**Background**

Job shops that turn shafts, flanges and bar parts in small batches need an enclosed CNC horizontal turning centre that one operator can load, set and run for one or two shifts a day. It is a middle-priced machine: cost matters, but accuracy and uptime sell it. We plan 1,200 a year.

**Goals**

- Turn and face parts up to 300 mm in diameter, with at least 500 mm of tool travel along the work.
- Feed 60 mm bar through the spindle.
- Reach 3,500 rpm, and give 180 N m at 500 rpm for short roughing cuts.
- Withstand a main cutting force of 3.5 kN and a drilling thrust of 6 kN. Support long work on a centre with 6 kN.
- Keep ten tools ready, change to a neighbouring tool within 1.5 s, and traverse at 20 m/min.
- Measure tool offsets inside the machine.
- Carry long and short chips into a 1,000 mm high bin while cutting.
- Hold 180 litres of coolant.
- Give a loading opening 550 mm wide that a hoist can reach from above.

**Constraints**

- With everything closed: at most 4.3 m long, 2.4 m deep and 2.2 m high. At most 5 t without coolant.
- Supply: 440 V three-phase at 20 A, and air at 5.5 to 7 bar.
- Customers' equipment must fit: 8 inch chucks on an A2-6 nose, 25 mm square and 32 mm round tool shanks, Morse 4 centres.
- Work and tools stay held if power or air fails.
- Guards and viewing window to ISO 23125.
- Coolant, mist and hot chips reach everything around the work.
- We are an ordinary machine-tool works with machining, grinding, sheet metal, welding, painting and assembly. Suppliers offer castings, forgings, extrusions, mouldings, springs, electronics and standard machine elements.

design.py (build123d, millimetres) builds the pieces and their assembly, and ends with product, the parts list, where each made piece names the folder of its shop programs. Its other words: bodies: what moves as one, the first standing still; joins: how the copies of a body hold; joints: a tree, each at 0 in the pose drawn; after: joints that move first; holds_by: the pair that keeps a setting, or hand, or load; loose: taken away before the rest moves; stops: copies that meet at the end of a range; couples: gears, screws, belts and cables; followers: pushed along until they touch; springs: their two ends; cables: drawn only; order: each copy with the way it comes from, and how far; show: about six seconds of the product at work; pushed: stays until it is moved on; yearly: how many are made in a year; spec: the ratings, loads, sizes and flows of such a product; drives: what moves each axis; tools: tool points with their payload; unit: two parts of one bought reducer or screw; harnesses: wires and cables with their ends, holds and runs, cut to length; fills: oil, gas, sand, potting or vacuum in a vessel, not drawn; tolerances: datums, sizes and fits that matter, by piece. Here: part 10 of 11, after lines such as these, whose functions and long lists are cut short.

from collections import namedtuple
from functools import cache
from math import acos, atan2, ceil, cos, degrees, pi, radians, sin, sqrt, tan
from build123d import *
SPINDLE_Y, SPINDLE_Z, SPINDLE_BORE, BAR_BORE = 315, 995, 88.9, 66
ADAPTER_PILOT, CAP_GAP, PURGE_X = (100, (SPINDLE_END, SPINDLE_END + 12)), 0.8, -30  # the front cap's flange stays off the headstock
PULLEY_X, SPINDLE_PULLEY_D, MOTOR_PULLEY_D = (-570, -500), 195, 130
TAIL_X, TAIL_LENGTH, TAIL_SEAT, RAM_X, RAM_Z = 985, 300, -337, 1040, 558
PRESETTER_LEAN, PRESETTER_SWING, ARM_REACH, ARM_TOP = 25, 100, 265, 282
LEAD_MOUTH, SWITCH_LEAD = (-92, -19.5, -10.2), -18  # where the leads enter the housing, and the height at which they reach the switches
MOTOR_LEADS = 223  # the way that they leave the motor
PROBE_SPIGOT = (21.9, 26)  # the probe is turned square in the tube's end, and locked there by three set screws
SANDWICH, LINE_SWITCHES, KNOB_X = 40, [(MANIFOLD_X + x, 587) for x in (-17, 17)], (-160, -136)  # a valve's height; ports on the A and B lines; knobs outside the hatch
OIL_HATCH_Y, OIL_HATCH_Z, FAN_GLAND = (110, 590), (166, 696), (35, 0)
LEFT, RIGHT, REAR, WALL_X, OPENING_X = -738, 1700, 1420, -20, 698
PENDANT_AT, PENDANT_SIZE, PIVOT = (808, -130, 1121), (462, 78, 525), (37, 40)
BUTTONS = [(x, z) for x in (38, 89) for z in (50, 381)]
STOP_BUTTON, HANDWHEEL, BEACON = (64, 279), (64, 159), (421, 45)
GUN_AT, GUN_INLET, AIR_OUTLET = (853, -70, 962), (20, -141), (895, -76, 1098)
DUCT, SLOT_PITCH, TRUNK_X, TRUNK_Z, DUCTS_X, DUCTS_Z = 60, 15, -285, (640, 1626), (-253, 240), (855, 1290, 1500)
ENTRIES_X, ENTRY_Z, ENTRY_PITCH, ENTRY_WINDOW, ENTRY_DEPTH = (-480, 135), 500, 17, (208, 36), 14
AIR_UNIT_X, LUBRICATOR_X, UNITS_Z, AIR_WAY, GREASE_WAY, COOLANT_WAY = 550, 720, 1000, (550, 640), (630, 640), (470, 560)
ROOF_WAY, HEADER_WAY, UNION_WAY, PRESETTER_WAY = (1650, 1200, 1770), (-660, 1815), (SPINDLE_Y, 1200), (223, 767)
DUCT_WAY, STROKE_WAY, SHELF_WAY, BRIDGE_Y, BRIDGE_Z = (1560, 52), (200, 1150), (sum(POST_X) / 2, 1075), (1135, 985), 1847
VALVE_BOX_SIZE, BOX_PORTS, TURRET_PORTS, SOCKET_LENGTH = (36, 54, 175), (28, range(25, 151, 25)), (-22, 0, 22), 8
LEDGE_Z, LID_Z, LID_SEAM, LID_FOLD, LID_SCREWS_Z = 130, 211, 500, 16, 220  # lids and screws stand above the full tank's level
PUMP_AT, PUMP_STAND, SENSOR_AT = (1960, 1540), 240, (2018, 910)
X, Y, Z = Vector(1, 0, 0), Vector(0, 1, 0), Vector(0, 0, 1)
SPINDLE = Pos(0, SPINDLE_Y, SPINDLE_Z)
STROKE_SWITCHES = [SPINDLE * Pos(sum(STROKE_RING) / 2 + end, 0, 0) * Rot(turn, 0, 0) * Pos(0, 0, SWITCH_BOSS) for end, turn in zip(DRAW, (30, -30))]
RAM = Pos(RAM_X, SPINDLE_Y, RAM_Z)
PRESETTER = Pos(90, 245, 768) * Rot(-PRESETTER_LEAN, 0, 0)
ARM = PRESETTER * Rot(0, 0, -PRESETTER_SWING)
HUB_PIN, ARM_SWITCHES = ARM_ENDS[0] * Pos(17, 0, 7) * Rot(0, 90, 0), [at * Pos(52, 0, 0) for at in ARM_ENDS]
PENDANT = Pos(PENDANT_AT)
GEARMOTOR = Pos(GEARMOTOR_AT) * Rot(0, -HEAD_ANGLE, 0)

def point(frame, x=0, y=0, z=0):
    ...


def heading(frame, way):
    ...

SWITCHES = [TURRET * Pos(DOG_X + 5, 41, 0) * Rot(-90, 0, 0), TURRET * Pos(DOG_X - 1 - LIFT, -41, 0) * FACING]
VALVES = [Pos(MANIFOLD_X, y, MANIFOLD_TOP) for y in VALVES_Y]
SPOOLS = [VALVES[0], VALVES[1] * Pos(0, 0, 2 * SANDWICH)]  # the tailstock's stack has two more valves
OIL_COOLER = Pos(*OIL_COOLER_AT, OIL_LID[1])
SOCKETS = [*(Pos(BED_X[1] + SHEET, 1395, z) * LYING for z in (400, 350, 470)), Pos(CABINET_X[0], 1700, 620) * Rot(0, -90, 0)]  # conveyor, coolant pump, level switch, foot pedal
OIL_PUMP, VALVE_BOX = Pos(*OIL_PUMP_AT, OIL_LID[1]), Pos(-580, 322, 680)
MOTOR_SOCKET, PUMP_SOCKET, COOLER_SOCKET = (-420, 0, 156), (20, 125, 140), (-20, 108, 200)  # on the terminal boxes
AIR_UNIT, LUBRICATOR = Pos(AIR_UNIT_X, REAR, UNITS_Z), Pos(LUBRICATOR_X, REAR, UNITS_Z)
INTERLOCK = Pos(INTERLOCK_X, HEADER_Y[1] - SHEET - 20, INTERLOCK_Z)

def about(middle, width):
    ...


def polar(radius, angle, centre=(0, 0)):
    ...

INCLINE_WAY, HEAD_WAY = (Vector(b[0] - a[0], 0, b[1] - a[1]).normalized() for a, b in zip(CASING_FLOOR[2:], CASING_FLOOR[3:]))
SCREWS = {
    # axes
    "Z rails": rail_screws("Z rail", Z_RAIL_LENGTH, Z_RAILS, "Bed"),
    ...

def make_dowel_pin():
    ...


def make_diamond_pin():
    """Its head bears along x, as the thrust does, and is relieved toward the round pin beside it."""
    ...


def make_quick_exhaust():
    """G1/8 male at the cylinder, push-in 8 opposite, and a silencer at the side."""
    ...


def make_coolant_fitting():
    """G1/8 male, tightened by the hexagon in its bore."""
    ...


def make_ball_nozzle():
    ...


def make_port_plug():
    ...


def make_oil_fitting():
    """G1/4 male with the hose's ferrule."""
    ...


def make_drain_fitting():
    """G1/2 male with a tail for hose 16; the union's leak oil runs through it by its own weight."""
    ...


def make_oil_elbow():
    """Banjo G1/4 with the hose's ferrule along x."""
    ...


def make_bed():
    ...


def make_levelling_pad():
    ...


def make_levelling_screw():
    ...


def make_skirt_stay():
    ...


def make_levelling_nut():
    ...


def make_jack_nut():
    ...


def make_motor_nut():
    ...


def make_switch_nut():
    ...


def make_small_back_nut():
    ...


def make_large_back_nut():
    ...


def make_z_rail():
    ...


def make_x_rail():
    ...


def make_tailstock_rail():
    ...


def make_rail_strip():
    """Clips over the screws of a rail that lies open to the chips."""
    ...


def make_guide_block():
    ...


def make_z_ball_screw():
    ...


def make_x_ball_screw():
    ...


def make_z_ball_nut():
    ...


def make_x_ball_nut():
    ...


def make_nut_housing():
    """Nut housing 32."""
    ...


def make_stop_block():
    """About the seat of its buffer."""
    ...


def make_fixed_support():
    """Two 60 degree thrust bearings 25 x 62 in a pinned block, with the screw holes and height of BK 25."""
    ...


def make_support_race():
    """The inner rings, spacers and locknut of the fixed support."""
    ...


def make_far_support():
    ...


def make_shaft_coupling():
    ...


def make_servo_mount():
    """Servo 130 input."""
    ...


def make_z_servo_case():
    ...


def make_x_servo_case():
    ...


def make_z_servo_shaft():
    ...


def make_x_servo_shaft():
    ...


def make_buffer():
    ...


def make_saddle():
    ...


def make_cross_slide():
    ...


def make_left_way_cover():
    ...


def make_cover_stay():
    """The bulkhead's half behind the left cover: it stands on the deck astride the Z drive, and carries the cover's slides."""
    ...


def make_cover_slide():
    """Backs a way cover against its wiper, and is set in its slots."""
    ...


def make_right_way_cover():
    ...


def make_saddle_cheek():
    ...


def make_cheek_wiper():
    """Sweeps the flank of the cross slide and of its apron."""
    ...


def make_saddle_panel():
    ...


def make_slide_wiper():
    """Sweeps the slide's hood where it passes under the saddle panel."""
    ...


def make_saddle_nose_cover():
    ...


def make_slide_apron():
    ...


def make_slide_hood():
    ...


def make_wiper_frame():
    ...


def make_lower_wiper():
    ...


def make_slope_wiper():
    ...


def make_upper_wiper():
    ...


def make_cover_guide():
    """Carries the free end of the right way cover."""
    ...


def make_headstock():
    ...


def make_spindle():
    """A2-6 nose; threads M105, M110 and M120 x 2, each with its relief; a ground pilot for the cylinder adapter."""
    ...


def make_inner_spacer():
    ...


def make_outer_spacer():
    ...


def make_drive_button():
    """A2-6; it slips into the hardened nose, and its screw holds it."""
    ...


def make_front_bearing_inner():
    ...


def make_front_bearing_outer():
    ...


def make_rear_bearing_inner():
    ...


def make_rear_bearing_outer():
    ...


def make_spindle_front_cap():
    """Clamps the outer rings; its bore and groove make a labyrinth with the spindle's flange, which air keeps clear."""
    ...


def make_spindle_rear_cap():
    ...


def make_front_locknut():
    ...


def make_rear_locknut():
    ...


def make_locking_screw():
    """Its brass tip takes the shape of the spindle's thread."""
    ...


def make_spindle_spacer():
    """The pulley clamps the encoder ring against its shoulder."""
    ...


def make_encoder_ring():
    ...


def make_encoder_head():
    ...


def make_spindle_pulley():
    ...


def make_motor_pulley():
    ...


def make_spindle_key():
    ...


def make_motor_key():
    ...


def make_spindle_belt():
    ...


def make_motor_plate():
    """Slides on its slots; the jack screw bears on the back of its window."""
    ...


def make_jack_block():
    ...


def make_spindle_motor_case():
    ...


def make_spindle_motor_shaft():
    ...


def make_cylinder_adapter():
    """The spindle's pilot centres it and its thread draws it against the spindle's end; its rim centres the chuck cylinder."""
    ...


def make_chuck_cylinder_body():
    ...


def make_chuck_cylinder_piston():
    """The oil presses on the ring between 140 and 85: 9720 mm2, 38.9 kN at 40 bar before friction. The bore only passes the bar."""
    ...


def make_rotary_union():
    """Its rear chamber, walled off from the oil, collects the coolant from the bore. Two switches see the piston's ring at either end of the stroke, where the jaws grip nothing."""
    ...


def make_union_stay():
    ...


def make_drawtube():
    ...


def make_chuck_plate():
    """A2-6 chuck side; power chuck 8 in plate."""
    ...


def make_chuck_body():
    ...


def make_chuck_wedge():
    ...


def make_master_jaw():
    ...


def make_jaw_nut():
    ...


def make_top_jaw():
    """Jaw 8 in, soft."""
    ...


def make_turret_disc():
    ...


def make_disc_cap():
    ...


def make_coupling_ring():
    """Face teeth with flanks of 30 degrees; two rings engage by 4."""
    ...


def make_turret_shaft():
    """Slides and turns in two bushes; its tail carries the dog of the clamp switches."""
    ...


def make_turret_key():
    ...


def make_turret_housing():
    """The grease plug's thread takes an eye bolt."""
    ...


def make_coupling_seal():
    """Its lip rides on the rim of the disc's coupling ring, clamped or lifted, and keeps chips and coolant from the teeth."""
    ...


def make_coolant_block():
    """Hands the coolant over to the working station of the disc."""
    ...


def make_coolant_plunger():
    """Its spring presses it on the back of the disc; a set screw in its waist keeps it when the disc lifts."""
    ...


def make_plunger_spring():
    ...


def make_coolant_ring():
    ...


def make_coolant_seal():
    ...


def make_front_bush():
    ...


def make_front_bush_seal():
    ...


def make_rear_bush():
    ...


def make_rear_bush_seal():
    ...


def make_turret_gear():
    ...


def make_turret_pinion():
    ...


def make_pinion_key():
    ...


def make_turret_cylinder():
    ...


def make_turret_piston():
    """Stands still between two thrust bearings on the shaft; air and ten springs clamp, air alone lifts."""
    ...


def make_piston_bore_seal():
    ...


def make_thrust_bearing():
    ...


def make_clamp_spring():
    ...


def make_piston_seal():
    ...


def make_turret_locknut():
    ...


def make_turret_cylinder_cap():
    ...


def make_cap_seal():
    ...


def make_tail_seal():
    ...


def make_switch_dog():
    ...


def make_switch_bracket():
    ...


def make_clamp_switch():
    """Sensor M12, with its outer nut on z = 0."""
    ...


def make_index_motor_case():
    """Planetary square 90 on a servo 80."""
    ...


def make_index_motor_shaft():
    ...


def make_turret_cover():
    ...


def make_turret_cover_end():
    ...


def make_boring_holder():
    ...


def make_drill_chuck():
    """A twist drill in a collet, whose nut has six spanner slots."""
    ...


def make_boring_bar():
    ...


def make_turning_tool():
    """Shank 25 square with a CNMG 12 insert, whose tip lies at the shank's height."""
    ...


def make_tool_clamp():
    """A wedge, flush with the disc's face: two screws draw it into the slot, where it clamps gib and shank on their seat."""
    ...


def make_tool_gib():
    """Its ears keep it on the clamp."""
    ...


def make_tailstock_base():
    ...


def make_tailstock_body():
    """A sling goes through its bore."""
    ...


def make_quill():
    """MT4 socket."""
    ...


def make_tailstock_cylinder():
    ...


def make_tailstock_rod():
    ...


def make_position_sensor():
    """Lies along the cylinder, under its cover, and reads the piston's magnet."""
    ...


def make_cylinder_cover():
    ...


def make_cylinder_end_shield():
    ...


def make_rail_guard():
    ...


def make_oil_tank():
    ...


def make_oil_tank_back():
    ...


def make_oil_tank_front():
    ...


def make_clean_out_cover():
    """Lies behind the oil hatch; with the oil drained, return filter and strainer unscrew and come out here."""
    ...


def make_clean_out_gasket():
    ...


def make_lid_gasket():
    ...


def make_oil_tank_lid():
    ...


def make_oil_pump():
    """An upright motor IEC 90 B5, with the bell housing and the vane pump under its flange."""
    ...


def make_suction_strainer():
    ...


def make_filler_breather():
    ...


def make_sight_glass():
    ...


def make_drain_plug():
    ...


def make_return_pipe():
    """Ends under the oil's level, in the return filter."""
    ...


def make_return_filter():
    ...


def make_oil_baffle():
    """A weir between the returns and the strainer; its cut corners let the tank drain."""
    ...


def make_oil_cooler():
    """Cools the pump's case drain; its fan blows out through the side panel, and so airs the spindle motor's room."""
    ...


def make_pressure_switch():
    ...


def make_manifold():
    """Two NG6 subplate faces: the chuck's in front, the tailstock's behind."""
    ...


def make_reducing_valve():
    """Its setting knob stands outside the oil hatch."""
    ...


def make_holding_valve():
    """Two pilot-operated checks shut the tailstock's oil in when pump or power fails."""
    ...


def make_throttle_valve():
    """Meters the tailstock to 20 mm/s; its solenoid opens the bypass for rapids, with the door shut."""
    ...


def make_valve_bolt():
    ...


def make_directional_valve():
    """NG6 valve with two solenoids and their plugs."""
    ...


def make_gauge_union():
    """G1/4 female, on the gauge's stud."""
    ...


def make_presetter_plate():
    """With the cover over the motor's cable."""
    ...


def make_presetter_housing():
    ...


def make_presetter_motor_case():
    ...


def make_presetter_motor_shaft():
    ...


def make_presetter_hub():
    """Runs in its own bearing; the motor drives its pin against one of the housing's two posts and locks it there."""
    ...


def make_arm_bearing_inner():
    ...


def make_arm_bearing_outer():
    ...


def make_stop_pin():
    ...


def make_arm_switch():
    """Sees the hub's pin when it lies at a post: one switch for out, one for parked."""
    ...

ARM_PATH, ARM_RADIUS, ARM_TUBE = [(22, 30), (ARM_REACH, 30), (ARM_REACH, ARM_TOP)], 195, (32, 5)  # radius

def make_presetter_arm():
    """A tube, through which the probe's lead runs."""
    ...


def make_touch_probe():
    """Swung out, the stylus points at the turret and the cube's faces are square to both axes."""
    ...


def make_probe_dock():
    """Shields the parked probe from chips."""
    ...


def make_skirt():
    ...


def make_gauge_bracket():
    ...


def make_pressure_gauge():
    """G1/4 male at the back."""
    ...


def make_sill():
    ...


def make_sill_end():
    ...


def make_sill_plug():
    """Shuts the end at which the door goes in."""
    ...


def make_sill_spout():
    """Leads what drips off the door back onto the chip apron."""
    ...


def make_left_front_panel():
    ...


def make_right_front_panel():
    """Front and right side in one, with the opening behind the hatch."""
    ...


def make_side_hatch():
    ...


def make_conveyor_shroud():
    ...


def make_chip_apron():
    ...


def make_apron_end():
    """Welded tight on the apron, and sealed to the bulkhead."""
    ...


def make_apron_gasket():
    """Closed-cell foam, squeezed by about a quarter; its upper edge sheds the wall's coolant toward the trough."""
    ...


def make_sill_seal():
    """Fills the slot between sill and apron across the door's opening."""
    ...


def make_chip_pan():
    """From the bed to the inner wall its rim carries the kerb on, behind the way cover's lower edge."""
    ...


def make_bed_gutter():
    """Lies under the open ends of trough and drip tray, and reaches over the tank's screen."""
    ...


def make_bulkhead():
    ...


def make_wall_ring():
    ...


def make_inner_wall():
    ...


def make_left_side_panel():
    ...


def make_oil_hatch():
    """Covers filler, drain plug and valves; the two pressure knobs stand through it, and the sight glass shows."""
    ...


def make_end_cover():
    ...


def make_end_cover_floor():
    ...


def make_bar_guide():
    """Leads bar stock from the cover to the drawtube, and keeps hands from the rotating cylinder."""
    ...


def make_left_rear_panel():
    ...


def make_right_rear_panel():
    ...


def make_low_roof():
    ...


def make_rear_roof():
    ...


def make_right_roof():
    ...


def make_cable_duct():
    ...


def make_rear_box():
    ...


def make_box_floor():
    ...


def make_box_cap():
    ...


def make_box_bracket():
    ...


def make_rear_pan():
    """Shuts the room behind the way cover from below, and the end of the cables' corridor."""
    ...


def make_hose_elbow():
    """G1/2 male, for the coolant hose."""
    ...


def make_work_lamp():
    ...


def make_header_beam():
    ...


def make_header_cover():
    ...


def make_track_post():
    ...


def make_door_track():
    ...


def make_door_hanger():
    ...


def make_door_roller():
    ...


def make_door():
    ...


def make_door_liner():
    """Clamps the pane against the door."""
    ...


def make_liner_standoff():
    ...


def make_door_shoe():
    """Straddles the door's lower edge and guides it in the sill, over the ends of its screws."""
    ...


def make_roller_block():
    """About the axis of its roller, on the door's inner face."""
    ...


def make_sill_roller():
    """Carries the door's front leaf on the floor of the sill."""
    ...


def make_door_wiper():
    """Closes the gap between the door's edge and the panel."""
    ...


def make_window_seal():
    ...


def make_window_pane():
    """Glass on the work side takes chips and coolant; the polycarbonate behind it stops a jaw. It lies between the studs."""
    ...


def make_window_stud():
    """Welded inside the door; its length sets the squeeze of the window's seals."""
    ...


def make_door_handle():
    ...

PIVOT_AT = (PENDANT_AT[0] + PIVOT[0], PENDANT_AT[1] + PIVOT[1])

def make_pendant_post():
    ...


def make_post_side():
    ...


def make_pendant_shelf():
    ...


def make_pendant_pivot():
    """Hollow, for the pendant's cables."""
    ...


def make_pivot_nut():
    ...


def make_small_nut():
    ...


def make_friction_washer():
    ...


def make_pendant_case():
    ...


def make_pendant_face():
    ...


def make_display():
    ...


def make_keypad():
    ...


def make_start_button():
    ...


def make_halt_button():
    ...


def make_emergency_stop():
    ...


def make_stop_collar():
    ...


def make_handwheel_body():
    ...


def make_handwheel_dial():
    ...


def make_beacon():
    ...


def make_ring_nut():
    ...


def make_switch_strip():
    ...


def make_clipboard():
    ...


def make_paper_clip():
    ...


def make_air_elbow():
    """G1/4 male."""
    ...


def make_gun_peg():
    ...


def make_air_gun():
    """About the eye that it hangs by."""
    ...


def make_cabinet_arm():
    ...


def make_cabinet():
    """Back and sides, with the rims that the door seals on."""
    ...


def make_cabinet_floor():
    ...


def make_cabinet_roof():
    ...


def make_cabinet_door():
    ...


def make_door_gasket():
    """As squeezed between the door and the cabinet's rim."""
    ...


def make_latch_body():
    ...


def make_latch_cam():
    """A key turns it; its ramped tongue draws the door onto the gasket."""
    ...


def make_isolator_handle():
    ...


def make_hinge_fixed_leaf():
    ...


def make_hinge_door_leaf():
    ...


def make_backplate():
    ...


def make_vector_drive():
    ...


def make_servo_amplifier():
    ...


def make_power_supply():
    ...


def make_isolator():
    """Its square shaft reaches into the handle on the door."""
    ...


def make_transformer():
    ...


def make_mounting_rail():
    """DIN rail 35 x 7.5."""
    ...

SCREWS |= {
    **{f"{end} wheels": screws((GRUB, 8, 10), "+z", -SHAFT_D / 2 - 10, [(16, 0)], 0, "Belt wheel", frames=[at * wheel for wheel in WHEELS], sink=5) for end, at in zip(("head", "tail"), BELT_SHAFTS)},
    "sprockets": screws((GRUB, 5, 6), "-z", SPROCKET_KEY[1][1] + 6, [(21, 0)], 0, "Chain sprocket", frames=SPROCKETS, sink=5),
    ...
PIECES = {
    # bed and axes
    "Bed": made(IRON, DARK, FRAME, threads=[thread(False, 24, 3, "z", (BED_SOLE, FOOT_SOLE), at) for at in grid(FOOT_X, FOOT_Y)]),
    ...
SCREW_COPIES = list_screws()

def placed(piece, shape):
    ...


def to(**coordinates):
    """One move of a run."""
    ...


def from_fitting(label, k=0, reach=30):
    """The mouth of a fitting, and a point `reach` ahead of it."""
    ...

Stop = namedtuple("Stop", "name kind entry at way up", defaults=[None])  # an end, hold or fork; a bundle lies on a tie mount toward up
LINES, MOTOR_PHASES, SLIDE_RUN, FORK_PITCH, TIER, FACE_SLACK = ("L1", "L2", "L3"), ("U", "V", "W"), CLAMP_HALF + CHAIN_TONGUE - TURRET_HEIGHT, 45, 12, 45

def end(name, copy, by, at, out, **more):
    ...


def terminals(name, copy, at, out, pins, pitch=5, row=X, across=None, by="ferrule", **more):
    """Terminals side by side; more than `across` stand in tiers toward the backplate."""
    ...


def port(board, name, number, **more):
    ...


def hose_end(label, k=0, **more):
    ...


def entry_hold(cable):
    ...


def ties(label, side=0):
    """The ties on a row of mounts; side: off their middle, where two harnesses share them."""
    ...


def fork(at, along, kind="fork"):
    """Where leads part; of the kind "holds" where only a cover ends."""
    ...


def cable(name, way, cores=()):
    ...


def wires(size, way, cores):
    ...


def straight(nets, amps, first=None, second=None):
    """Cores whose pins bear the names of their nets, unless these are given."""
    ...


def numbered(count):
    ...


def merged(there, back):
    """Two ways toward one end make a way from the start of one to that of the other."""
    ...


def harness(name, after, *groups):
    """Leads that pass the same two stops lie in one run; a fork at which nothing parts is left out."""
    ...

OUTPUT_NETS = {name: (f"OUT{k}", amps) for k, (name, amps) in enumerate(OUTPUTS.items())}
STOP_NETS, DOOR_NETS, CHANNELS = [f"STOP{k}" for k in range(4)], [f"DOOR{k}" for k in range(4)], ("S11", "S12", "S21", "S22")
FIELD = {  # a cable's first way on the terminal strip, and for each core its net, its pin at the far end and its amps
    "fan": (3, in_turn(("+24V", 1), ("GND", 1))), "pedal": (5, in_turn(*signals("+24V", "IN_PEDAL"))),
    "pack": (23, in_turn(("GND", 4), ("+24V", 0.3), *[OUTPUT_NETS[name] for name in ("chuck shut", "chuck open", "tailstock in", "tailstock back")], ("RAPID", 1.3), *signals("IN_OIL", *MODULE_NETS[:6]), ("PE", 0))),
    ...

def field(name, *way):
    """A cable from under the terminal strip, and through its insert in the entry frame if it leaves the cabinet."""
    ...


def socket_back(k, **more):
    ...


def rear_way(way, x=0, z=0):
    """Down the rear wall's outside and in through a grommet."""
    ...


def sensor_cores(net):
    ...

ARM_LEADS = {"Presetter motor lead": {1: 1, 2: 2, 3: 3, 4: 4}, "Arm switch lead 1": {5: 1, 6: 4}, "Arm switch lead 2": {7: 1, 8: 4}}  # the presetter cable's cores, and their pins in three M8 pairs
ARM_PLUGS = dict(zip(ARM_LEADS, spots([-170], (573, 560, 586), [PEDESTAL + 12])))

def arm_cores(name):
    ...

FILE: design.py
def deck_harness():
    """Along the bed's deck to the power pack, the headstock and the presetter."""
    deck, side, pedestal = ties("deck"), ties("deck side"), ties("pedestal")
    onto = lambda x: [to(y=1320), (x, 1262, 585), (-40, deck[0].at.Y, 562)]
    along = [*deck[2:], (side[0].at.X, deck[0].at.Y, 562), side[0], "ties", side[1], "ties", side[2], to(y=670, z=560), ties("pack")[0]]
    rise = [(-508, 545, 550), fork((-503, 535, 700), Z)]
    top = [to(z=775), (-470, pedestal[0].at.Y, 775), *pedestal[:2]]
    trunk = end("valve box trunk", "Valve box-1", "M23 19", point(VALVE_BOX, -20, 0, -SOCKET_LENGTH), -Z)
    head, hold = end("encoder head", "Encoder head-1", "lead", point(SPINDLE, PULLEY_X[1] + 6.5, 0, -112), -Z), entry_hold("spindle encoder")
    encoder = [port("Processor board", "encoder", 6), "ducted", to(x=-345, y=1480), to(x=TRUNK_X + 18), to(y=1486, z=1400), to(z=800), (TRUNK_X, 1494, 700), to(z=ENTRY_Z), to(x=hold.at.X), hold, to(y=1320), (-440, 1255, 575), *along[3:], *rise, (-495, 560, 790), *ties("headstock"), (head.at.X, head.at.Y, 790), head]
    split = pedestal[1].at + Vector(40, 0, 6)
    jacket = Stop("presetter jacket", "ends", {"by": "strip", "at": split, "along": X}, split, X)
    tails = [wires("0.34 mm2 white", [jacket, "shrink", end(name, None, "M8 4", at, -X, mates=f"{name}.plug")], arm_cores(name)) for name, at in ARM_PLUGS.items()]
    return harness("Deck loom", "Transformer-1",
                   field("pack", *onto(20), *along, ties("pack")[1], (-511, 306, 566), to(x=trunk.at.X, y=trunk.at.Y), trunk),
                   field("presetter", *onto(40), *along, *rise, *top, jacket._replace(way=-X)), *tails,
                   cable("spindle encoder", encoder, straight(("+5V", "GND", "A_P", "A_N", "B_P", "B_N", "Z_P", "Z_N"), 0.1, numbered(8), numbered(8))),
                   cable("air tube", [hose_end("purge outlet"), *rear_way(AIR_WAY, 0, -6), to(y=1320), (460, deck[0].at.Y, 557), *deck[:2], *along, *rise, *top, (-190, 580, 792), ties("pedestal", side=5)[2],
                                      (-40, 580, 775), (-34, 520, 830), *ties("purge"), to(x=-34, z=1200), to(x=PURGE_X - 2, y=SPINDLE_Y), hose_end("air purge")]))


def roof_harness():
    """Up the rear wall, over the right way cover and along the roof to the lamp, the pendant and the air gun."""
    x, y, z = ROOF_WAY
    riser, bridge = ties("riser"), ties("bridge 1") + ties("bridge 2")
    shared = [*riser, to(y=1402, z=z), *ties("eaves"), (1470, 1402, z), to(y=y), to(x=1630), (1610, y, 1863), (bridge[0].at.X, 1170, 1863), *bridge, (bridge[0].at.X, 930, 1863), (1556, 870, 1790), *ties("rear box"),
              (1560, 760, 1785), (x, 680, z), to(y=560), to(y=490, z=1834), *ties("roof")]
    across = [to(y=1372), to(z=600), (430, 1380, 660), (riser[0].at.X, 1402, 740)]
    lamp = end("lamp", "Work lamp-1", "M12 4", point(PIECES["Work lamp"].copies[0][1], 195 + SOCKET_LENGTH, 0, -22), X)
    inside = lambda *at: point(PENDANT, *at)
    pendant = [(x, 150, 1800), (1600, DUCT_WAY[1], 1790), to(x=DUCT_WAY[0]), to(z=1876), (1490, DUCT_WAY[1], 1866), *ties("roof duct"), (PIVOT_AT[0], DUCT_WAY[1] + 8, 1864), *ties("post"), (*PIVOT_AT, 1864), inside(*PIVOT, 480), inside(20, 64, 410),
               *ties("pendant side"), inside(20, 64, 305), ties("pendant back")[0], inside(278, 63, 305), port("Pendant board", "cable", 1)]
    elbow, panel = end("air elbow", "Air elbow-1", "fitting", (AIR_OUTLET[0] - 10, *AIR_OUTLET[1:]), -X), ties("front panel")
    gun = [hose_end("air outlets"), *rear_way(AIR_WAY, -6, 4), to(y=1375), (riser[0].at.X, 1402, 720), *shared, (x, 110, 1838), (1560, 100, 1838), *ties("roof front"), (SHELF_WAY[0], 75, 1838), (SHELF_WAY[0], 14, 1780), *panel,
           to(y=40, z=1130), to(z=SHELF_WAY[1]), to(y=-30), (835, *AIR_OUTLET[1:]), elbow]
    return harness("Roof loom", "Transformer-1", field("pendant", *across, *shared, *pendant), field("lamp", *across, *shared, (x, lamp.at.Y, 1835), lamp), cable("gun tube", gun))


def frame_harnesses():
    x, z = HEADER_WAY
    interlock = end("interlock", "Door interlock-1", "M12 8", point(INTERLOCK, 130 + SOCKET_LENGTH, 0, -10), X)
    door = [to(y=1385), to(y=1400, z=600), *ties("door riser"), to(y=1406, z=1780), *ties("door eaves"), (LEFT + 14, 1406, 1780), *ties("door wall"), (LEFT + 14, 630, 1780), (x, 600, z), to(y=510), (-600, 520, 1794), *ties("header"), to(x=778, z=1794), to(y=interlock.at.Y, z=interlock.at.Z), interlock]
    services = ties("services")
    over = [to(y=1380), to(z=545), to(x=420), (470, 1403, 470), services[0]]
    outside = [(GREASE_WAY[0] + 5, 1385, 480), to(z=GREASE_WAY[1]), to(y=REAR + 40), to(z=720), *ties("service units", side=-4)]
    pump = end("oil pump", "Oil pump-1", "M23 4", point(OIL_PUMP, *PUMP_SOCKET) + Y * SOCKET_LENGTH, Y)
    return [deck_harness(), roof_harness(), harness("Interlock cable", "Transformer-1", field("interlock", *door)),
            harness("Service cables", "Transformer-1",
                    field("lubricator", *over, *outside, (690, 1455, 900), end("lubricator", "Lubricator-1", "M12 4", point(LUBRICATOR, -30, 35, -SOCKET_LENGTH), -Z)),
                    field("air", *over, *outside, (608, 1455, 920), end("air unit", "Air unit-1", "M12 4", point(AIR_UNIT, 58, 35, 70 - SOCKET_LENGTH), -Z)),
                    field("level", *over, *services[1:], socket_back(2, after="@rear pan"))),
            harness("Tank and conveyor feeds", "Transformer-1", *[field(name, to(y=1385), to(z=440), (420, 1385, 325), *ties("ledge right"), (1220, 1397, 316), (1260, 1395, SOCKETS[k].position.Z), socket_back(k, after="@rear pan")) for k, name in enumerate(("conveyor", "coolant pump"))]),
            harness("Oil pump cable", "Transformer-1", field("oil pump", to(y=1385), to(x=170, y=1400, z=314), *ties("ledge left"), (LEFT + 14, 1400, 320), to(y=1290, z=400), *ties("pump wall"), (LEFT + 14, 860, 545), (pump.at.X, 820, 542), *ties("oil pump"), to(y=710, z=542), to(y=695, z=pump.at.Z), pump))]


def power_pack_harnesses():
    """Each solenoid and sensor has its own lead to the valve box."""
    socket = lambda column, row: end(f"valve box {6 * column + row + 1}", "Valve box-1", "M12 4", point(VALVE_BOX, -VALVE_BOX_SIZE[0] - SOCKET_LENGTH, about(0, BOX_PORTS[0])[column], BOX_PORTS[1][row]), -X)
    into = lambda column, row, x: [(x, socket(column, row).at.Y, socket(column, row).at.Z), socket(column, row)]
    plug = lambda k, side: end(f"valve {k + 1} {'ab'[side > 0]}", f"Directional valve-{k + 1}", "lead", point(SPOOLS[k], 58 * side - 14, 0, 102), -X)
    solenoid = lambda net, *way: cable("solenoid", way, straight((net, "GND"), 1.3, (1, 2), (4, 3)))
    sensor = lambda net, *way: cable("sensor", way, sensor_cores(net))
    pressure = lambda label, k: end(f"{label} {k + 1}", SCREW_COPIES[label][k], "lead", from_fitting(label, k)[0], heading(SCREWS[label].places[k], Z))
    lid = [*ties("oil switches"), (-706, 295, 545), (-712, 336, 620), fork((-712, 336, 665), Z)]
    place = end("position sensor", "Position sensor-1", "lead", point(RAM, 600, 45, -15), -Z)
    stroke = [end(f"stroke switch {k}", f"Clamp switch-{k + len(SWITCHES)}", "lead", point(at, z=30), heading(at, Z)) for k, at in enumerate(STROKE_SWITCHES, 1)]
    wall = [fork((-800, *STROKE_WAY), X), to(x=-705), (-720, 180, 1115), *ties("stroke"), (-724, 180, 875), fork((-715, 300, 870), Y)]
    out = [OUTPUT_NETS[name][0] for name in ("chuck shut", "chuck open", "tailstock in", "tailstock back")]
    cooler = end("cooler fan", "Oil cooler-1", "lead", point(OIL_COOLER, *FAN_GLAND, 164), Z)
    outlet = end("cooler socket", "Oil pump-1", "M12 power 3", point(OIL_PUMP, *COOLER_SOCKET) + Z * SOCKET_LENGTH, Z)
    return [harness("Valve leads", "@power pack",
                    solenoid(out[0], plug(0, -1), to(x=-722), *into(0, 1, -722)), solenoid(out[1], plug(0, 1), to(x=-625), to(x=-640, z=820), (-712, 215, 820), *into(0, 4, -712)),
                    solenoid(out[2], plug(1, -1), to(x=-722), *into(0, 3, -722)), solenoid(out[3], plug(1, 1), to(x=-615), to(x=-640, z=835), (-698, 260, 835), *into(0, 5, -698)),
                    solenoid("RAPID", end("rapid valve", "Throttle valve-1", "lead", point(VALVES[1], 80, 18, 2.5 * SANDWICH), Y), to(y=283), (-703, 280, 718), *into(0, 2, -703)),
                    sensor("THRUST", pressure("thrust switch", 0), to(y=363), (-665, 363, 600), (-695, 308, 650), *into(0, 0, -695))),
            harness("Sensor leads", "@power pack",
                    *[sensor(net, pressure("pressure switches", k), to(y=62), (-706, 62, 560), *lid, *into(1, k, -712 + 6 * (1 - k))) for k, net in enumerate(("IN_OIL", "CHUCK_A", "CHUCK_B"))],
                    sensor("TAIL_PLACE", place, to(z=RAM_Z - 60), to(y=22), (1590, 12, 560), *ties("skirt"), (-440, 14, 590), (-690, 30, 590), (-712, 90, 545), *lid, *into(1, 3, -724)),
                    sensor("STROKE_A", stroke[0], point(STROKE_SWITCHES[0], z=70), (-870, *STROKE_WAY), *wall, to(y=336), *into(1, 4, -715)),
                    sensor("STROKE_B", stroke[1], point(STROKE_SWITCHES[1], z=75), (-870, 300, 1165), (-855, *STROKE_WAY), *wall, (-700, 336, 865), *into(1, 5, -697))),
            harness("Cooler lead", "Oil cooler-1", cable("cooler", [cooler, to(z=825), to(x=outlet.at.X, y=outlet.at.Y), outlet], straight(("U", "V", "PE"), 0.2, numbered(3), numbered(3))))]


def presetter_harnesses():
    """The probe's two leads come through the motor's hollow shaft, so that nothing bends when the arm swings."""
    size, turn, mouth = "AWG26 PTFE white", PRESETTER * Rot(0, 0, MOTOR_LEADS), point(PRESETTER, *LEAD_MOUTH)
    units = [[point(turn, 30, 0, -24), end("motor", "Presetter motor case-1", "lead", point(turn, 22, 0, -24), heading(turn, X))],
             *[[point(PRESETTER * at, z=SWITCH_LEAD - 1), end("switch", f"Arm switch-{k}", "lead", point(PRESETTER * at, z=-14), heading(PRESETTER, -Z))] for k, at in enumerate(ARM_SWITCHES, 1)]]
    leads = []
    for k, (name, unit) in enumerate(zip(ARM_LEADS, units)):
        plug = end("plug", None, "M8 4", ARM_PLUGS[name], X, mates=f"Deck loom.{name}", keyed=f"marker sleeve: {name}", fitted_in_place=True)
        way = [plug, *["sleeve"] * bool(k), ties("pedestal", side=-2 - 2 * k)[2], *["sleeve"] * bool(k), (-31, 570, 770), to(y=PRESETTER_WAY[0] + 25), (-36, *PRESETTER_WAY), mouth - X * 8, mouth, *unit]
        cores = [(net, pin, n, amps) for n, (net, _, pin, amps) in enumerate(arm_cores(name), 1)]
        leads.append(harness(name, "Arm switch-1", wires(size, way, cores) if k else cable("arm motor", way, cores)))
    (_, height), (reach, _) = ARM_PATH[:2]
    bend = [point(ARM, x, 0, z) for x, z in (polar(ARM_RADIUS, a, (reach - ARM_RADIUS, height + ARM_RADIUS)) for a in range(-90, 1, 15))]
    probe = [end("hollow shaft", "Presetter motor shaft-1", "lead", point(ARM, 0, 0, 24), heading(ARM, Z), after="@presetter arm"), FACE_SLACK, point(ARM, 0, 0, height + 1.5), point(ARM, 12, 0, height + 1.5), *bend, end("probe", "Touch probe-1", "JST PH 2", point(ARM, reach, 0, ARM_TOP - PROBE_SPIGOT[1]), heading(ARM, -Z), fitted_in_place=True, after=None)]
    return [*leads, harness("Probe lead", "Presetter arm-1", wires(size, probe, straight(("+24V", "IN_PROBE"), 0.05, (1, 2), (1, 2))))]


def pendant_harnesses():
    """What stands on the face is plugged while the face is held off, so its wires have slack."""
    inside, size = (lambda *at: point(PENDANT, *at)), "0.25 mm2 blue"
    board = lambda *which: port("Pendant board", *which)
    device = lambda copy, at, pins: terminals(copy[:-2].lower() + " " + copy[-1], copy, inside(at[0], 35, at[1]), Y, pins, 4, by="screw", after=None)
    lower, upper = ties("pendant loom")
    back = ties("pendant back")
    bight = lambda at, tie, z: [FACE_SLACK, inside(at[0], 58, at[1]), inside(110, 58, z), inside(135, 64, z), tie]
    junction = fork(inside(135, 64, 160), Z)
    buttons = [junction, inside(135, 64, 140), board("buttons", 5)]
    faces = [(device(copy, at, (13, 14)), at) for copy, at in zip(("Start button-1", "Halt button-1", "Start button-2", "Halt button-2"), (BUTTONS[0], BUTTONS[2], BUTTONS[1], BUTTONS[3]))]
    key = terminals("setup key", "Switch strip-1", inside(PENDANT_SIZE[0] - 15, 40, 144), -X, (13, 14), row=Z, by="screw")
    ways = [[stop, *(bight(at, lower, 55) if at[1] < 200 else bight(at, upper, 255)), *buttons] for stop, at in faces] + [[key, key.at - X * 25, inside(420, 66, 30), back[2], inside(135, 66, 30), lower, *buttons]]
    leads = [wires(size, way, [(net, 14, pin, 0.01)]) for pin, (net, way) in enumerate(zip(("START", "HOLD", "ON", "OFF", "SETUP"), ways), 1)]
    chain = [ways[-1], *ways[:-1]]  # 0 V is looped from contact to contact, in twin ferrules
    leads += [wires(size, chain[0], [("GND", 13, 6, 0.05)]), *[wires(size, merged(a, b), [("GND", 13, 13, 0.05)]) for a, b in zip(chain, chain[1:])]]
    leads += [cable("pairs", [device("Emergency stop-1", STOP_BUTTON, (11, 12, 21, 22)), FACE_SLACK, inside(STOP_BUTTON[0], 58, STOP_BUTTON[1]), inside(150, 52, 265), inside(214, 60, 245), board("stop", 2)], straight(STOP_NETS, 0.05, (11, 12, 21, 22), numbered(4))),
              cable("pairs", [device("Handwheel body-1", HANDWHEEL, numbered(4)), FACE_SLACK, inside(HANDWHEEL[0], 52, HANDWHEEL[1]), inside(120, 45, 80), inside(210, 58, 65), board("handwheel", 6)], straight(("+5V", "GND", "STEP_A", "STEP_B"), 0.05, numbered(4), numbered(4))),
              wires(size, [end("beacon", "Beacon-1", "lead", inside(*BEACON, PENDANT_SIZE[2] - 35), -Z), inside(BEACON[0], 60, 440), back[1], inside(160, 60, 440), inside(160, 50, 305), inside(160, 60, 176), board("beacon", 7)], straight(("+24V", "BEACON"), 0.1, (1, 2), (1, 2)))]
    display = lambda name, x: end(f"display {name}", "Display-1", "JST XH 4", inside(x, 24, 290), Y, after=None)
    keypad = end("keypad", "Keypad-1", "IDC 26", inside(256, 18, 80), Y, exit=-Z, after=None)
    return [harness("Pendant loom", "Pendant pivot-2", *leads,
                    cable("pairs", [display("link", 360), FACE_SLACK, inside(360, 55, 290), inside(360, 60, 132), board("display", 4)], straight(("VIN", "GND", "SCREEN_TX", "SCREEN_RX"), 0.6, numbered(4), numbered(4))),
                    cable("usb", [display("USB", 400), FACE_SLACK, inside(400, 60, 290), inside(400, 55, 213), end("USB socket", "Switch strip-1", "lead", inside(PENDANT_SIZE[0] - 15, 40, 213), -X)])),
            harness("Keypad ribbon", "Pendant pivot-2", cable("keypad", [board("keypad ribbon", 3), to(z=inside(0, 0, 15).Z), to(y=keypad.at.Y), keypad._replace(way=-Z)]))]

# ---------------------------------------------------------------- leads and hoses outside
def outside_harnesses():
    """The tank's leads and hose are parted before it is rolled out."""
    plug = lambda k: end(f"plug {k + 1}", f"Panel socket-{k + 1}", "M23 4", point(SOCKETS[k], z=15), X, keyed=f"coding {k + 1}")
    cores = lambda name: straight((*MOTOR_PHASES, "PE"), FIELD[name][1][0][2], numbered(4), numbered(4))
    gearmotor = end("gearmotor", "Conveyor gearmotor-1", "lead", point(GEARMOTOR, -170, -18, -96), Y)
    pump = end("coolant pump", "Coolant pump-1", "lead", (PUMP_AT[0], PUMP_AT[1] - 86, PUMP_STAND + 156), -Z)
    sensor = end("level sensor", "Level sensor-1", "lead", (SENSOR_AT[0], SENSOR_AT[1] + 52.5, LID_Z + 14), Y)
    incline, head = ties("incline"), ties("conveyor head")
    hose = [end("hose outlet", "Air elbow-1", "fitting", (AIR_OUTLET[0] + 11, AIR_OUTLET[1], AIR_OUTLET[2] - 45), -Z), (915, -95, 700), (1005, -200, 397), (1056, -240, 180), (1047, -240, 90), (995, -240, 34), (910, -240, 34), (862, -240, 85), (856, -240, 160), (865, -200, 358), (868, -100, 640), hose_end("gun inlet")]
    return [harness("Conveyor lead", "@tank", cable("conveyor", [plug(0), to(x=1650), (1650, 1250, 543), *ties("box floor"), (1850, 620, 540), (1930, 480, 400), *incline, incline[-1].at + INCLINE_WAY * 150 + Y * 4, head[0].at + Y * 70 - Z * 6, *head, to(y=gearmotor.at.Y + 50), gearmotor], cores("conveyor"))),
            harness("Coolant pump lead", "@tank", cable("coolant pump", [plug(1), to(x=1500), (1650, 1430, 240), (pump.at.X, 1430, 270), pump], cores("coolant pump"))),
            harness("Level lead", "@tank", cable("level", [sensor, to(y=1250), *ties("tank"), (1590, 1250, 225), (1510, 1395, 470), plug(2)], straight(("+24V", "IN_LEVEL"), 0.05, (1, 2), (1, 4)))),
            harness("Air gun hose", "@air gun", cable("gun hose", hose))]


if __name__ == "__main__":
    assembly = Compound(children=[
        *placed("Bed", make_bed()),  # Bed
        *placed("Levelling pad", make_levelling_pad()),  # Levelling pad
        *placed("Levelling screw", make_levelling_screw()),  # Levelling screw
        *placed("Skirt stay", make_skirt_stay()),  # Skirt stay
        *placed("Levelling nut", make_levelling_nut()),  # Levelling nut
        *placed("Z rail", make_z_rail()),  # Z rail
        *placed("X rail", make_x_rail()),  # X rail
        *placed("Tailstock rail", make_tailstock_rail()),  # Tailstock rail
        *placed("Rail strip", make_rail_strip()),  # Rail strip
        *placed("Guide block", make_guide_block()),  # Guide block
        *placed("Z ball screw", make_z_ball_screw()),  # Z ball screw
        *placed("Z ball nut", make_z_ball_nut()),  # Z ball nut
        *placed("X ball screw", make_x_ball_screw()),  # X ball screw
        *placed("X ball nut", make_x_ball_nut()),  # X ball nut
        *placed("Nut housing", make_nut_housing()),  # Nut housing
        *placed("Fixed support", make_fixed_support()),  # Fixed support
        *placed("Support race", make_support_race()),  # Support race
        *placed("Far support", make_far_support()),  # Far support
        *placed("Shaft coupling", make_shaft_coupling()),  # Shaft coupling
        *placed("Servo mount", make_servo_mount()),  # Servo mount
        *placed("Z servo case", make_z_servo_case()),  # Z servo case
        *placed("Z servo shaft", make_z_servo_shaft()),  # Z servo shaft
        *placed("X servo case", make_x_servo_case()),  # X servo case
        *placed("X servo shaft", make_x_servo_shaft()),  # X servo shaft
        *placed("Stop block", make_stop_block()),  # Stop block
        *placed("Buffer", make_buffer()),  # Buffer
        *placed("Saddle", make_saddle()),  # Saddle
        *placed("Cross slide", make_cross_slide()),  # Cross slide
        *placed("Dowel pin", make_dowel_pin()),  # Dowel pin
        *placed("Diamond pin", make_diamond_pin()),  # Diamond pin
        *placed("Left way cover", make_left_way_cover()),  # Left way cover
        *placed("Right way cover", make_right_way_cover()),  # Right way cover
        *placed("Saddle cheek", make_saddle_cheek()),  # Saddle cheek
        *placed("Saddle panel", make_saddle_panel()),  # Saddle panel
        *placed("Slide wiper", make_slide_wiper()),  # Slide wiper
        *placed("Cheek wiper", make_cheek_wiper()),  # Cheek wiper
        *placed("Saddle nose cover", make_saddle_nose_cover()),  # Saddle nose cover
        *placed("Slide apron", make_slide_apron()),  # Slide apron
        *placed("Slide hood", make_slide_hood()),  # Slide hood
        *placed("Wiper frame", make_wiper_frame()),  # Wiper frame
        *placed("Lower wiper", make_lower_wiper()),  # Lower wiper
        *placed("Slope wiper", make_slope_wiper()),  # Slope wiper
        *placed("Upper wiper", make_upper_wiper()),  # Upper wiper
        *placed("Cover guide", make_cover_guide()),  # Cover guide
        *placed("Cover stay", make_cover_stay()),  # Cover stay
        *placed("Cover slide", make_cover_slide()),  # Cover slide
        *placed("Headstock", make_headstock()),  # Headstock
        *placed("Spindle", make_spindle()),  # Spindle
        *placed("Inner spacer", make_inner_spacer()),  # Inner spacer
        *placed("Outer spacer", make_outer_spacer()),  # Outer spacer
        *placed("Drive button", make_drive_button()),  # Drive button
        *placed("Front bearing inner", make_front_bearing_inner()),  # Front bearing inner
        *placed("Front bearing outer", make_front_bearing_outer()),  # Front bearing outer
        *placed("Rear bearing inner", make_rear_bearing_inner()),  # Rear bearing inner
        *placed("Rear bearing outer", make_rear_bearing_outer()),  # Rear bearing outer
        *placed("Spindle front cap", make_spindle_front_cap()),  # Spindle front cap
        *placed("Spindle rear cap", make_spindle_rear_cap()),  # Spindle rear cap
        *placed("Front locknut", make_front_locknut()),  # Front locknut
        *placed("Rear locknut", make_rear_locknut()),  # Rear locknut
        *placed("Locking screw", make_locking_screw()),  # Locking screw
        *placed("Spindle spacer", make_spindle_spacer()),  # Spindle spacer
        *placed("Encoder ring", make_encoder_ring()),  # Encoder ring
        *placed("Encoder head", make_encoder_head()),  # Encoder head
        *placed("Spindle pulley", make_spindle_pulley()),  # Spindle pulley
        *placed("Spindle key", make_spindle_key()),  # Spindle key
        *placed("Motor pulley", make_motor_pulley()),  # Motor pulley
        *placed("Motor key", make_motor_key()),  # Motor key
        *placed("Spindle belt", make_spindle_belt()),  # Spindle belt
        *placed("Motor plate", make_motor_plate()),  # Motor plate
        *placed("Jack block", make_jack_block()),  # Jack block
        *placed("Jack nut", make_jack_nut()),  # Jack nut
        *placed("Spindle motor case", make_spindle_motor_case()),  # Spindle motor case
        *placed("Spindle motor shaft", make_spindle_motor_shaft()),  # Spindle motor shaft
        *placed("Motor nut", make_motor_nut()),  # Motor nut
        *placed("Cylinder adapter", make_cylinder_adapter()),  # Cylinder adapter
        *placed("Chuck cylinder body", make_chuck_cylinder_body()),  # Chuck cylinder body
        *placed("Chuck cylinder piston", make_chuck_cylinder_piston()),  # Chuck cylinder piston
        *placed("Rotary union", make_rotary_union()),  # Rotary union
        *placed("Union stay", make_union_stay()),  # Union stay
        *placed("Drawtube", make_drawtube()),  # Drawtube
        *placed("Chuck plate", make_chuck_plate()),  # Chuck plate
        *placed("Chuck body", make_chuck_body()),  # Chuck body
        *placed("Chuck wedge", make_chuck_wedge()),  # Chuck wedge
        *placed("Master jaw", make_master_jaw()),  # Master jaw
        *placed("Jaw nut", make_jaw_nut()),  # Jaw nut
        *placed("Top jaw", make_top_jaw()),  # Top jaw
        *placed("Turret housing", make_turret_housing()),  # Turret housing
        *placed("Turret disc", make_turret_disc()),  # Turret disc
        *placed("Disc cap", make_disc_cap()),  # Disc cap
        *placed("Turret shaft", make_turret_shaft()),  # Turret shaft
        *placed("Coupling ring", make_coupling_ring()),  # Coupling ring
        *placed("Coupling seal", make_coupling_seal()),  # Coupling seal
        *placed("Coolant block", make_coolant_block()),  # Coolant block
        *placed("Coolant plunger", make_coolant_plunger()),  # Coolant plunger
        *placed("Plunger spring", make_plunger_spring()),  # Plunger spring
        *placed("Coolant ring", make_coolant_ring()),  # Coolant ring
        *placed("Coolant seal", make_coolant_seal()),  # Coolant seal
        *placed("Coolant fitting", make_coolant_fitting()),  # Coolant fitting
        *placed("Ball nozzle", make_ball_nozzle()),  # Ball nozzle
        *placed("Port plug", make_port_plug()),  # Port plug
        *placed("Front bush", make_front_bush()),  # Front bush
        *placed("Front bush seal", make_front_bush_seal()),  # Front bush seal
        *placed("Rear bush", make_rear_bush()),  # Rear bush
        *placed("Rear bush seal", make_rear_bush_seal()),  # Rear bush seal
        *placed("Turret gear", make_turret_gear()),  # Turret gear
        *placed("Turret key", make_turret_key()),  # Turret key
        *placed("Turret pinion", make_turret_pinion()),  # Turret pinion
        *placed("Pinion key", make_pinion_key()),  # Pinion key
        *placed("Turret cylinder", make_turret_cylinder()),  # Turret cylinder
        *placed("Turret piston", make_turret_piston()),  # Turret piston
        *placed("Piston seal", make_piston_seal()),  # Piston seal
        *placed("Piston bore seal", make_piston_bore_seal()),  # Piston bore seal
        *placed("Thrust bearing", make_thrust_bearing()),  # Thrust bearing
        *placed("Clamp spring", make_clamp_spring()),  # Clamp spring
        *placed("Turret locknut", make_turret_locknut()),  # Turret locknut
        *placed("Turret cylinder cap", make_turret_cylinder_cap()),  # Turret cylinder cap
        *placed("Cap seal", make_cap_seal()),  # Cap seal
        *placed("Tail seal", make_tail_seal()),  # Tail seal
        *placed("Switch dog", make_switch_dog()),  # Switch dog
        *placed("Switch bracket", make_switch_bracket()),  # Switch bracket
        *placed("Clamp switch", make_clamp_switch()),  # Clamp switch
        *placed("Switch nut", make_switch_nut()),  # Switch nut
        *placed("Quick exhaust", make_quick_exhaust()),  # Quick exhaust
        *placed("Index motor case", make_index_motor_case()),  # Index motor case
        *placed("Index motor shaft", make_index_motor_shaft()),  # Index motor shaft
        *placed("Turret cover", make_turret_cover()),  # Turret cover
        *placed("Turret cover end", make_turret_cover_end()),  # Turret cover end
        *placed("Boring holder", make_boring_holder()),  # Boring holder
        *placed("Drill chuck", make_drill_chuck()),  # Drill chuck
        *placed("Boring bar", make_boring_bar()),  # Boring bar
        *placed("Turning tool", make_turning_tool()),  # Turning tool
        *placed("Tool clamp", make_tool_clamp()),  # Tool clamp
        *placed("Tool gib", make_tool_gib()),  # Tool gib
        *placed("Tailstock base", make_tailstock_base()),  # Tailstock base
        *placed("Tailstock body", make_tailstock_body()),  # Tailstock body
        *placed("Quill", make_quill()),  # Quill
        *placed("Tailstock cylinder", make_tailstock_cylinder()),  # Tailstock cylinder
        *placed("Tailstock rod", make_tailstock_rod()),  # Tailstock rod
        *placed("Position sensor", make_position_sensor()),  # Position sensor
        *placed("Cylinder cover", make_cylinder_cover()),  # Cylinder cover
        *placed("Cylinder end shield", make_cylinder_end_shield()),  # Cylinder end shield
        *placed("Rail guard", make_rail_guard()),  # Rail guard
        *placed("Presetter plate", make_presetter_plate()),  # Presetter plate
        *placed("Presetter housing", make_presetter_housing()),  # Presetter housing
        *placed("Presetter motor case", make_presetter_motor_case()),  # Presetter motor case
        *placed("Presetter motor shaft", make_presetter_motor_shaft()),  # Presetter motor shaft
        *placed("Presetter hub", make_presetter_hub()),  # Presetter hub
        *placed("Arm bearing inner", make_arm_bearing_inner()),  # Arm bearing inner
        *placed("Arm bearing outer", make_arm_bearing_outer()),  # Arm bearing outer
        *placed("Stop pin", make_stop_pin()),  # Stop pin
        *placed("Arm switch", make_arm_switch()),  # Arm switch
        *placed("Presetter arm", make_presetter_arm()),  # Presetter arm
        *placed("Touch probe", make_touch_probe()),  # Touch probe
        *placed("Probe dock", make_probe_dock()),  # Probe dock
        *placed("Oil tank", make_oil_tank()),  # Oil tank
        *placed("Oil tank back", make_oil_tank_back()),  # Oil tank back
        *placed("Oil tank front", make_oil_tank_front()),  # Oil tank front
        *placed("Clean out gasket", make_clean_out_gasket()),  # Clean out gasket
        *placed("Clean out cover", make_clean_out_cover()),  # Clean out cover
        *placed("Lid gasket", make_lid_gasket()),  # Lid gasket
        *placed("Oil tank lid", make_oil_tank_lid()),  # Oil tank lid
        *placed("Oil pump", make_oil_pump()),  # Oil pump
        *placed("Suction strainer", make_suction_strainer()),  # Suction strainer
        *placed("Filler breather", make_filler_breather()),  # Filler breather
        *placed("Sight glass", make_sight_glass()),  # Sight glass
        *placed("Drain plug", make_drain_plug()),  # Drain plug
        *placed("Manifold", make_manifold()),  # Manifold
        *placed("Return pipe", make_return_pipe()),  # Return pipe
        *placed("Return filter", make_return_filter()),  # Return filter
        *placed("Oil baffle", make_oil_baffle()),  # Oil baffle
        *placed("Oil cooler", make_oil_cooler()),  # Oil cooler
        *placed("Holding valve", make_holding_valve()),  # Holding valve
        *placed("Throttle valve", make_throttle_valve()),  # Throttle valve
        *placed("Valve bolt", make_valve_bolt()),  # Valve bolt
        *placed("Drain fitting", make_drain_fitting()),  # Drain fitting
        *placed("Pressure switch", make_pressure_switch()),  # Pressure switch
        *placed("Reducing valve", make_reducing_valve()),  # Reducing valve
        *placed("Directional valve", make_directional_valve()),  # Directional valve
        *placed("Oil fitting", make_oil_fitting()),  # Oil fitting
        *placed("Oil elbow", make_oil_elbow()),  # Oil elbow
        *placed("Gauge union", make_gauge_union()),  # Gauge union
        *placed("Skirt", make_skirt()),  # Skirt
        *placed("Gauge bracket", make_gauge_bracket()),  # Gauge bracket
        *placed("Pressure gauge", make_pressure_gauge()),  # Pressure gauge
        *placed("Sill", make_sill()),  # Sill
        *placed("Sill end", make_sill_end()),  # Sill end
        *placed("Sill plug", make_sill_plug()),  # Sill plug
        *placed("Sill spout", make_sill_spout()),  # Sill spout
        *placed("Left front panel", make_left_front_panel()),  # Left front panel
        *placed("Right front panel", make_right_front_panel()),  # Right front panel
        *placed("Side hatch", make_side_hatch()),  # Side hatch
        *placed("Conveyor shroud", make_conveyor_shroud()),  # Conveyor shroud
        *placed("Chip apron", make_chip_apron()),  # Chip apron
        *placed("Apron end", make_apron_end()),  # Apron end
        *placed("Apron gasket", make_apron_gasket()),  # Apron gasket
        *placed("Sill seal", make_sill_seal()),  # Sill seal
        *placed("Chip pan", make_chip_pan()),  # Chip pan
        *placed("Bed gutter", make_bed_gutter()),  # Bed gutter
        *placed("Bulkhead", make_bulkhead()),  # Bulkhead
        *placed("Wall ring", make_wall_ring()),  # Wall ring
        *placed("Inner wall", make_inner_wall()),  # Inner wall
        *placed("Left side panel", make_left_side_panel()),  # Left side panel
        *placed("Oil hatch", make_oil_hatch()),  # Oil hatch
        *placed("End cover", make_end_cover()),  # End cover
        *placed("End cover floor", make_end_cover_floor()),  # End cover floor
        *placed("Bar guide", make_bar_guide()),  # Bar guide
        *placed("Left rear panel", make_left_rear_panel()),  # Left rear panel
        *placed("Right rear panel", make_right_rear_panel()),  # Right rear panel
        *placed("Low roof", make_low_roof()),  # Low roof
        *placed("Rear roof", make_rear_roof()),  # Rear roof
        *placed("Right roof", make_right_roof()),  # Right roof
        *placed("Cable duct", make_cable_duct()),  # Cable duct
        *placed("Rear box", make_rear_box()),  # Rear box
        *placed("Box floor", make_box_floor()),  # Box floor
        *placed("Box cap", make_box_cap()),  # Box cap
        *placed("Box bracket", make_box_bracket()),  # Box bracket
        *placed("Rear pan", make_rear_pan()),  # Rear pan
        *placed("Hose elbow", make_hose_elbow()),  # Hose elbow
        *placed("Small back nut", make_small_back_nut()),  # Small back nut
        *placed("Large back nut", make_large_back_nut()),  # Large back nut
        *placed("Work lamp", make_work_lamp()),  # Work lamp
        *placed("Header beam", make_header_beam()),  # Header beam
        *placed("Header cover", make_header_cover()),  # Header cover
        *placed("Track post", make_track_post()),  # Track post
        *placed("Door track", make_door_track()),  # Door track
        *placed("Door hanger", make_door_hanger()),  # Door hanger
        *placed("Door roller", make_door_roller()),  # Door roller
        *placed("Door", make_door()),  # Door
        *placed("Door liner", make_door_liner()),  # Door liner
        *placed("Liner standoff", make_liner_standoff()),  # Liner standoff
        *placed("Door shoe", make_door_shoe()),  # Door shoe
        *placed("Roller block", make_roller_block()),  # Roller block
        *placed("Sill roller", make_sill_roller()),  # Sill roller
        *placed("Door wiper", make_door_wiper()),  # Door wiper
        *placed("Window seal", make_window_seal()),  # Window seal
        *placed("Window pane", make_window_pane()),  # Window pane
        *placed("Window stud", make_window_stud()),  # Window stud
        *placed("Door handle", make_door_handle()),  # Door handle
        *placed("Pendant post", make_pendant_post()),  # Pendant post
        *placed("Post side", make_post_side()),  # Post side
        *placed("Pendant shelf", make_pendant_shelf()),  # Pendant shelf
        *placed("Pendant pivot", make_pendant_pivot()),  # Pendant pivot
        *placed("Friction washer", make_friction_washer()),  # Friction washer
        *placed("Pivot nut", make_pivot_nut()),  # Pivot nut
        *placed("Small nut", make_small_nut()),  # Small nut
        *placed("Pendant case", make_pendant_case()),  # Pendant case
        *placed("Pendant face", make_pendant_face()),  # Pendant face
        *placed("Display", make_display()),  # Display
        *placed("Keypad", make_keypad()),  # Keypad
        *placed("Start button", make_start_button()),  # Start button
        *placed("Halt button", make_halt_button()),  # Halt button
        *placed("Emergency stop", make_emergency_stop()),  # Emergency stop
        *placed("Stop collar", make_stop_collar()),  # Stop collar
        *placed("Handwheel body", make_handwheel_body()),  # Handwheel body
        *placed("Handwheel dial", make_handwheel_dial()),  # Handwheel dial
        *placed("Beacon", make_beacon()),  # Beacon
        *placed("Ring nut", make_ring_nut()),  # Ring nut
        *placed("Switch strip", make_switch_strip()),  # Switch strip
        *placed("Clipboard", make_clipboard()),  # Clipboard
        *placed("Paper clip", make_paper_clip()),  # Paper clip
        *placed("Air elbow", make_air_elbow()),  # Air elbow
        *placed("Gun peg", make_gun_peg()),  # Gun peg
        *placed("Air gun", make_air_gun()),  # Air gun
        *placed("Cabinet arm", make_cabinet_arm()),  # Cabinet arm
        *placed("Cabinet", make_cabinet()),  # Cabinet
        *placed("Cabinet floor", make_cabinet_floor()),  # Cabinet floor
        *placed("Cabinet roof", make_cabinet_roof()),  # Cabinet roof
        *placed("Cabinet door", make_cabinet_door()),  # Cabinet door
        *placed("Door gasket", make_door_gasket()),  # Door gasket
        *placed("Latch body", make_latch_body()),  # Latch body
        *placed("Latch cam", make_latch_cam()),  # Latch cam
        *placed("Isolator handle", make_isolator_handle()),  # Isolator handle
        *placed("Hinge fixed leaf", make_hinge_fixed_leaf()),  # Hinge fixed leaf
        *placed("Hinge door leaf", make_hinge_door_leaf()),  # Hinge door leaf
        *placed("Backplate", make_backplate()),  # Backplate
        *placed("Vector drive", make_vector_drive()),  # Vector drive
        *placed("Servo amplifier", make_servo_amplifier()),  # Servo amplifier
        *placed("Power supply", make_power_supply()),  # Power supply
        *placed("Isolator", make_isolator()),  # Isolator
        *placed("Transformer", make_transformer()),  # Transformer
        *placed("Mounting rail", make_mounting_rail()),  # Mounting rail
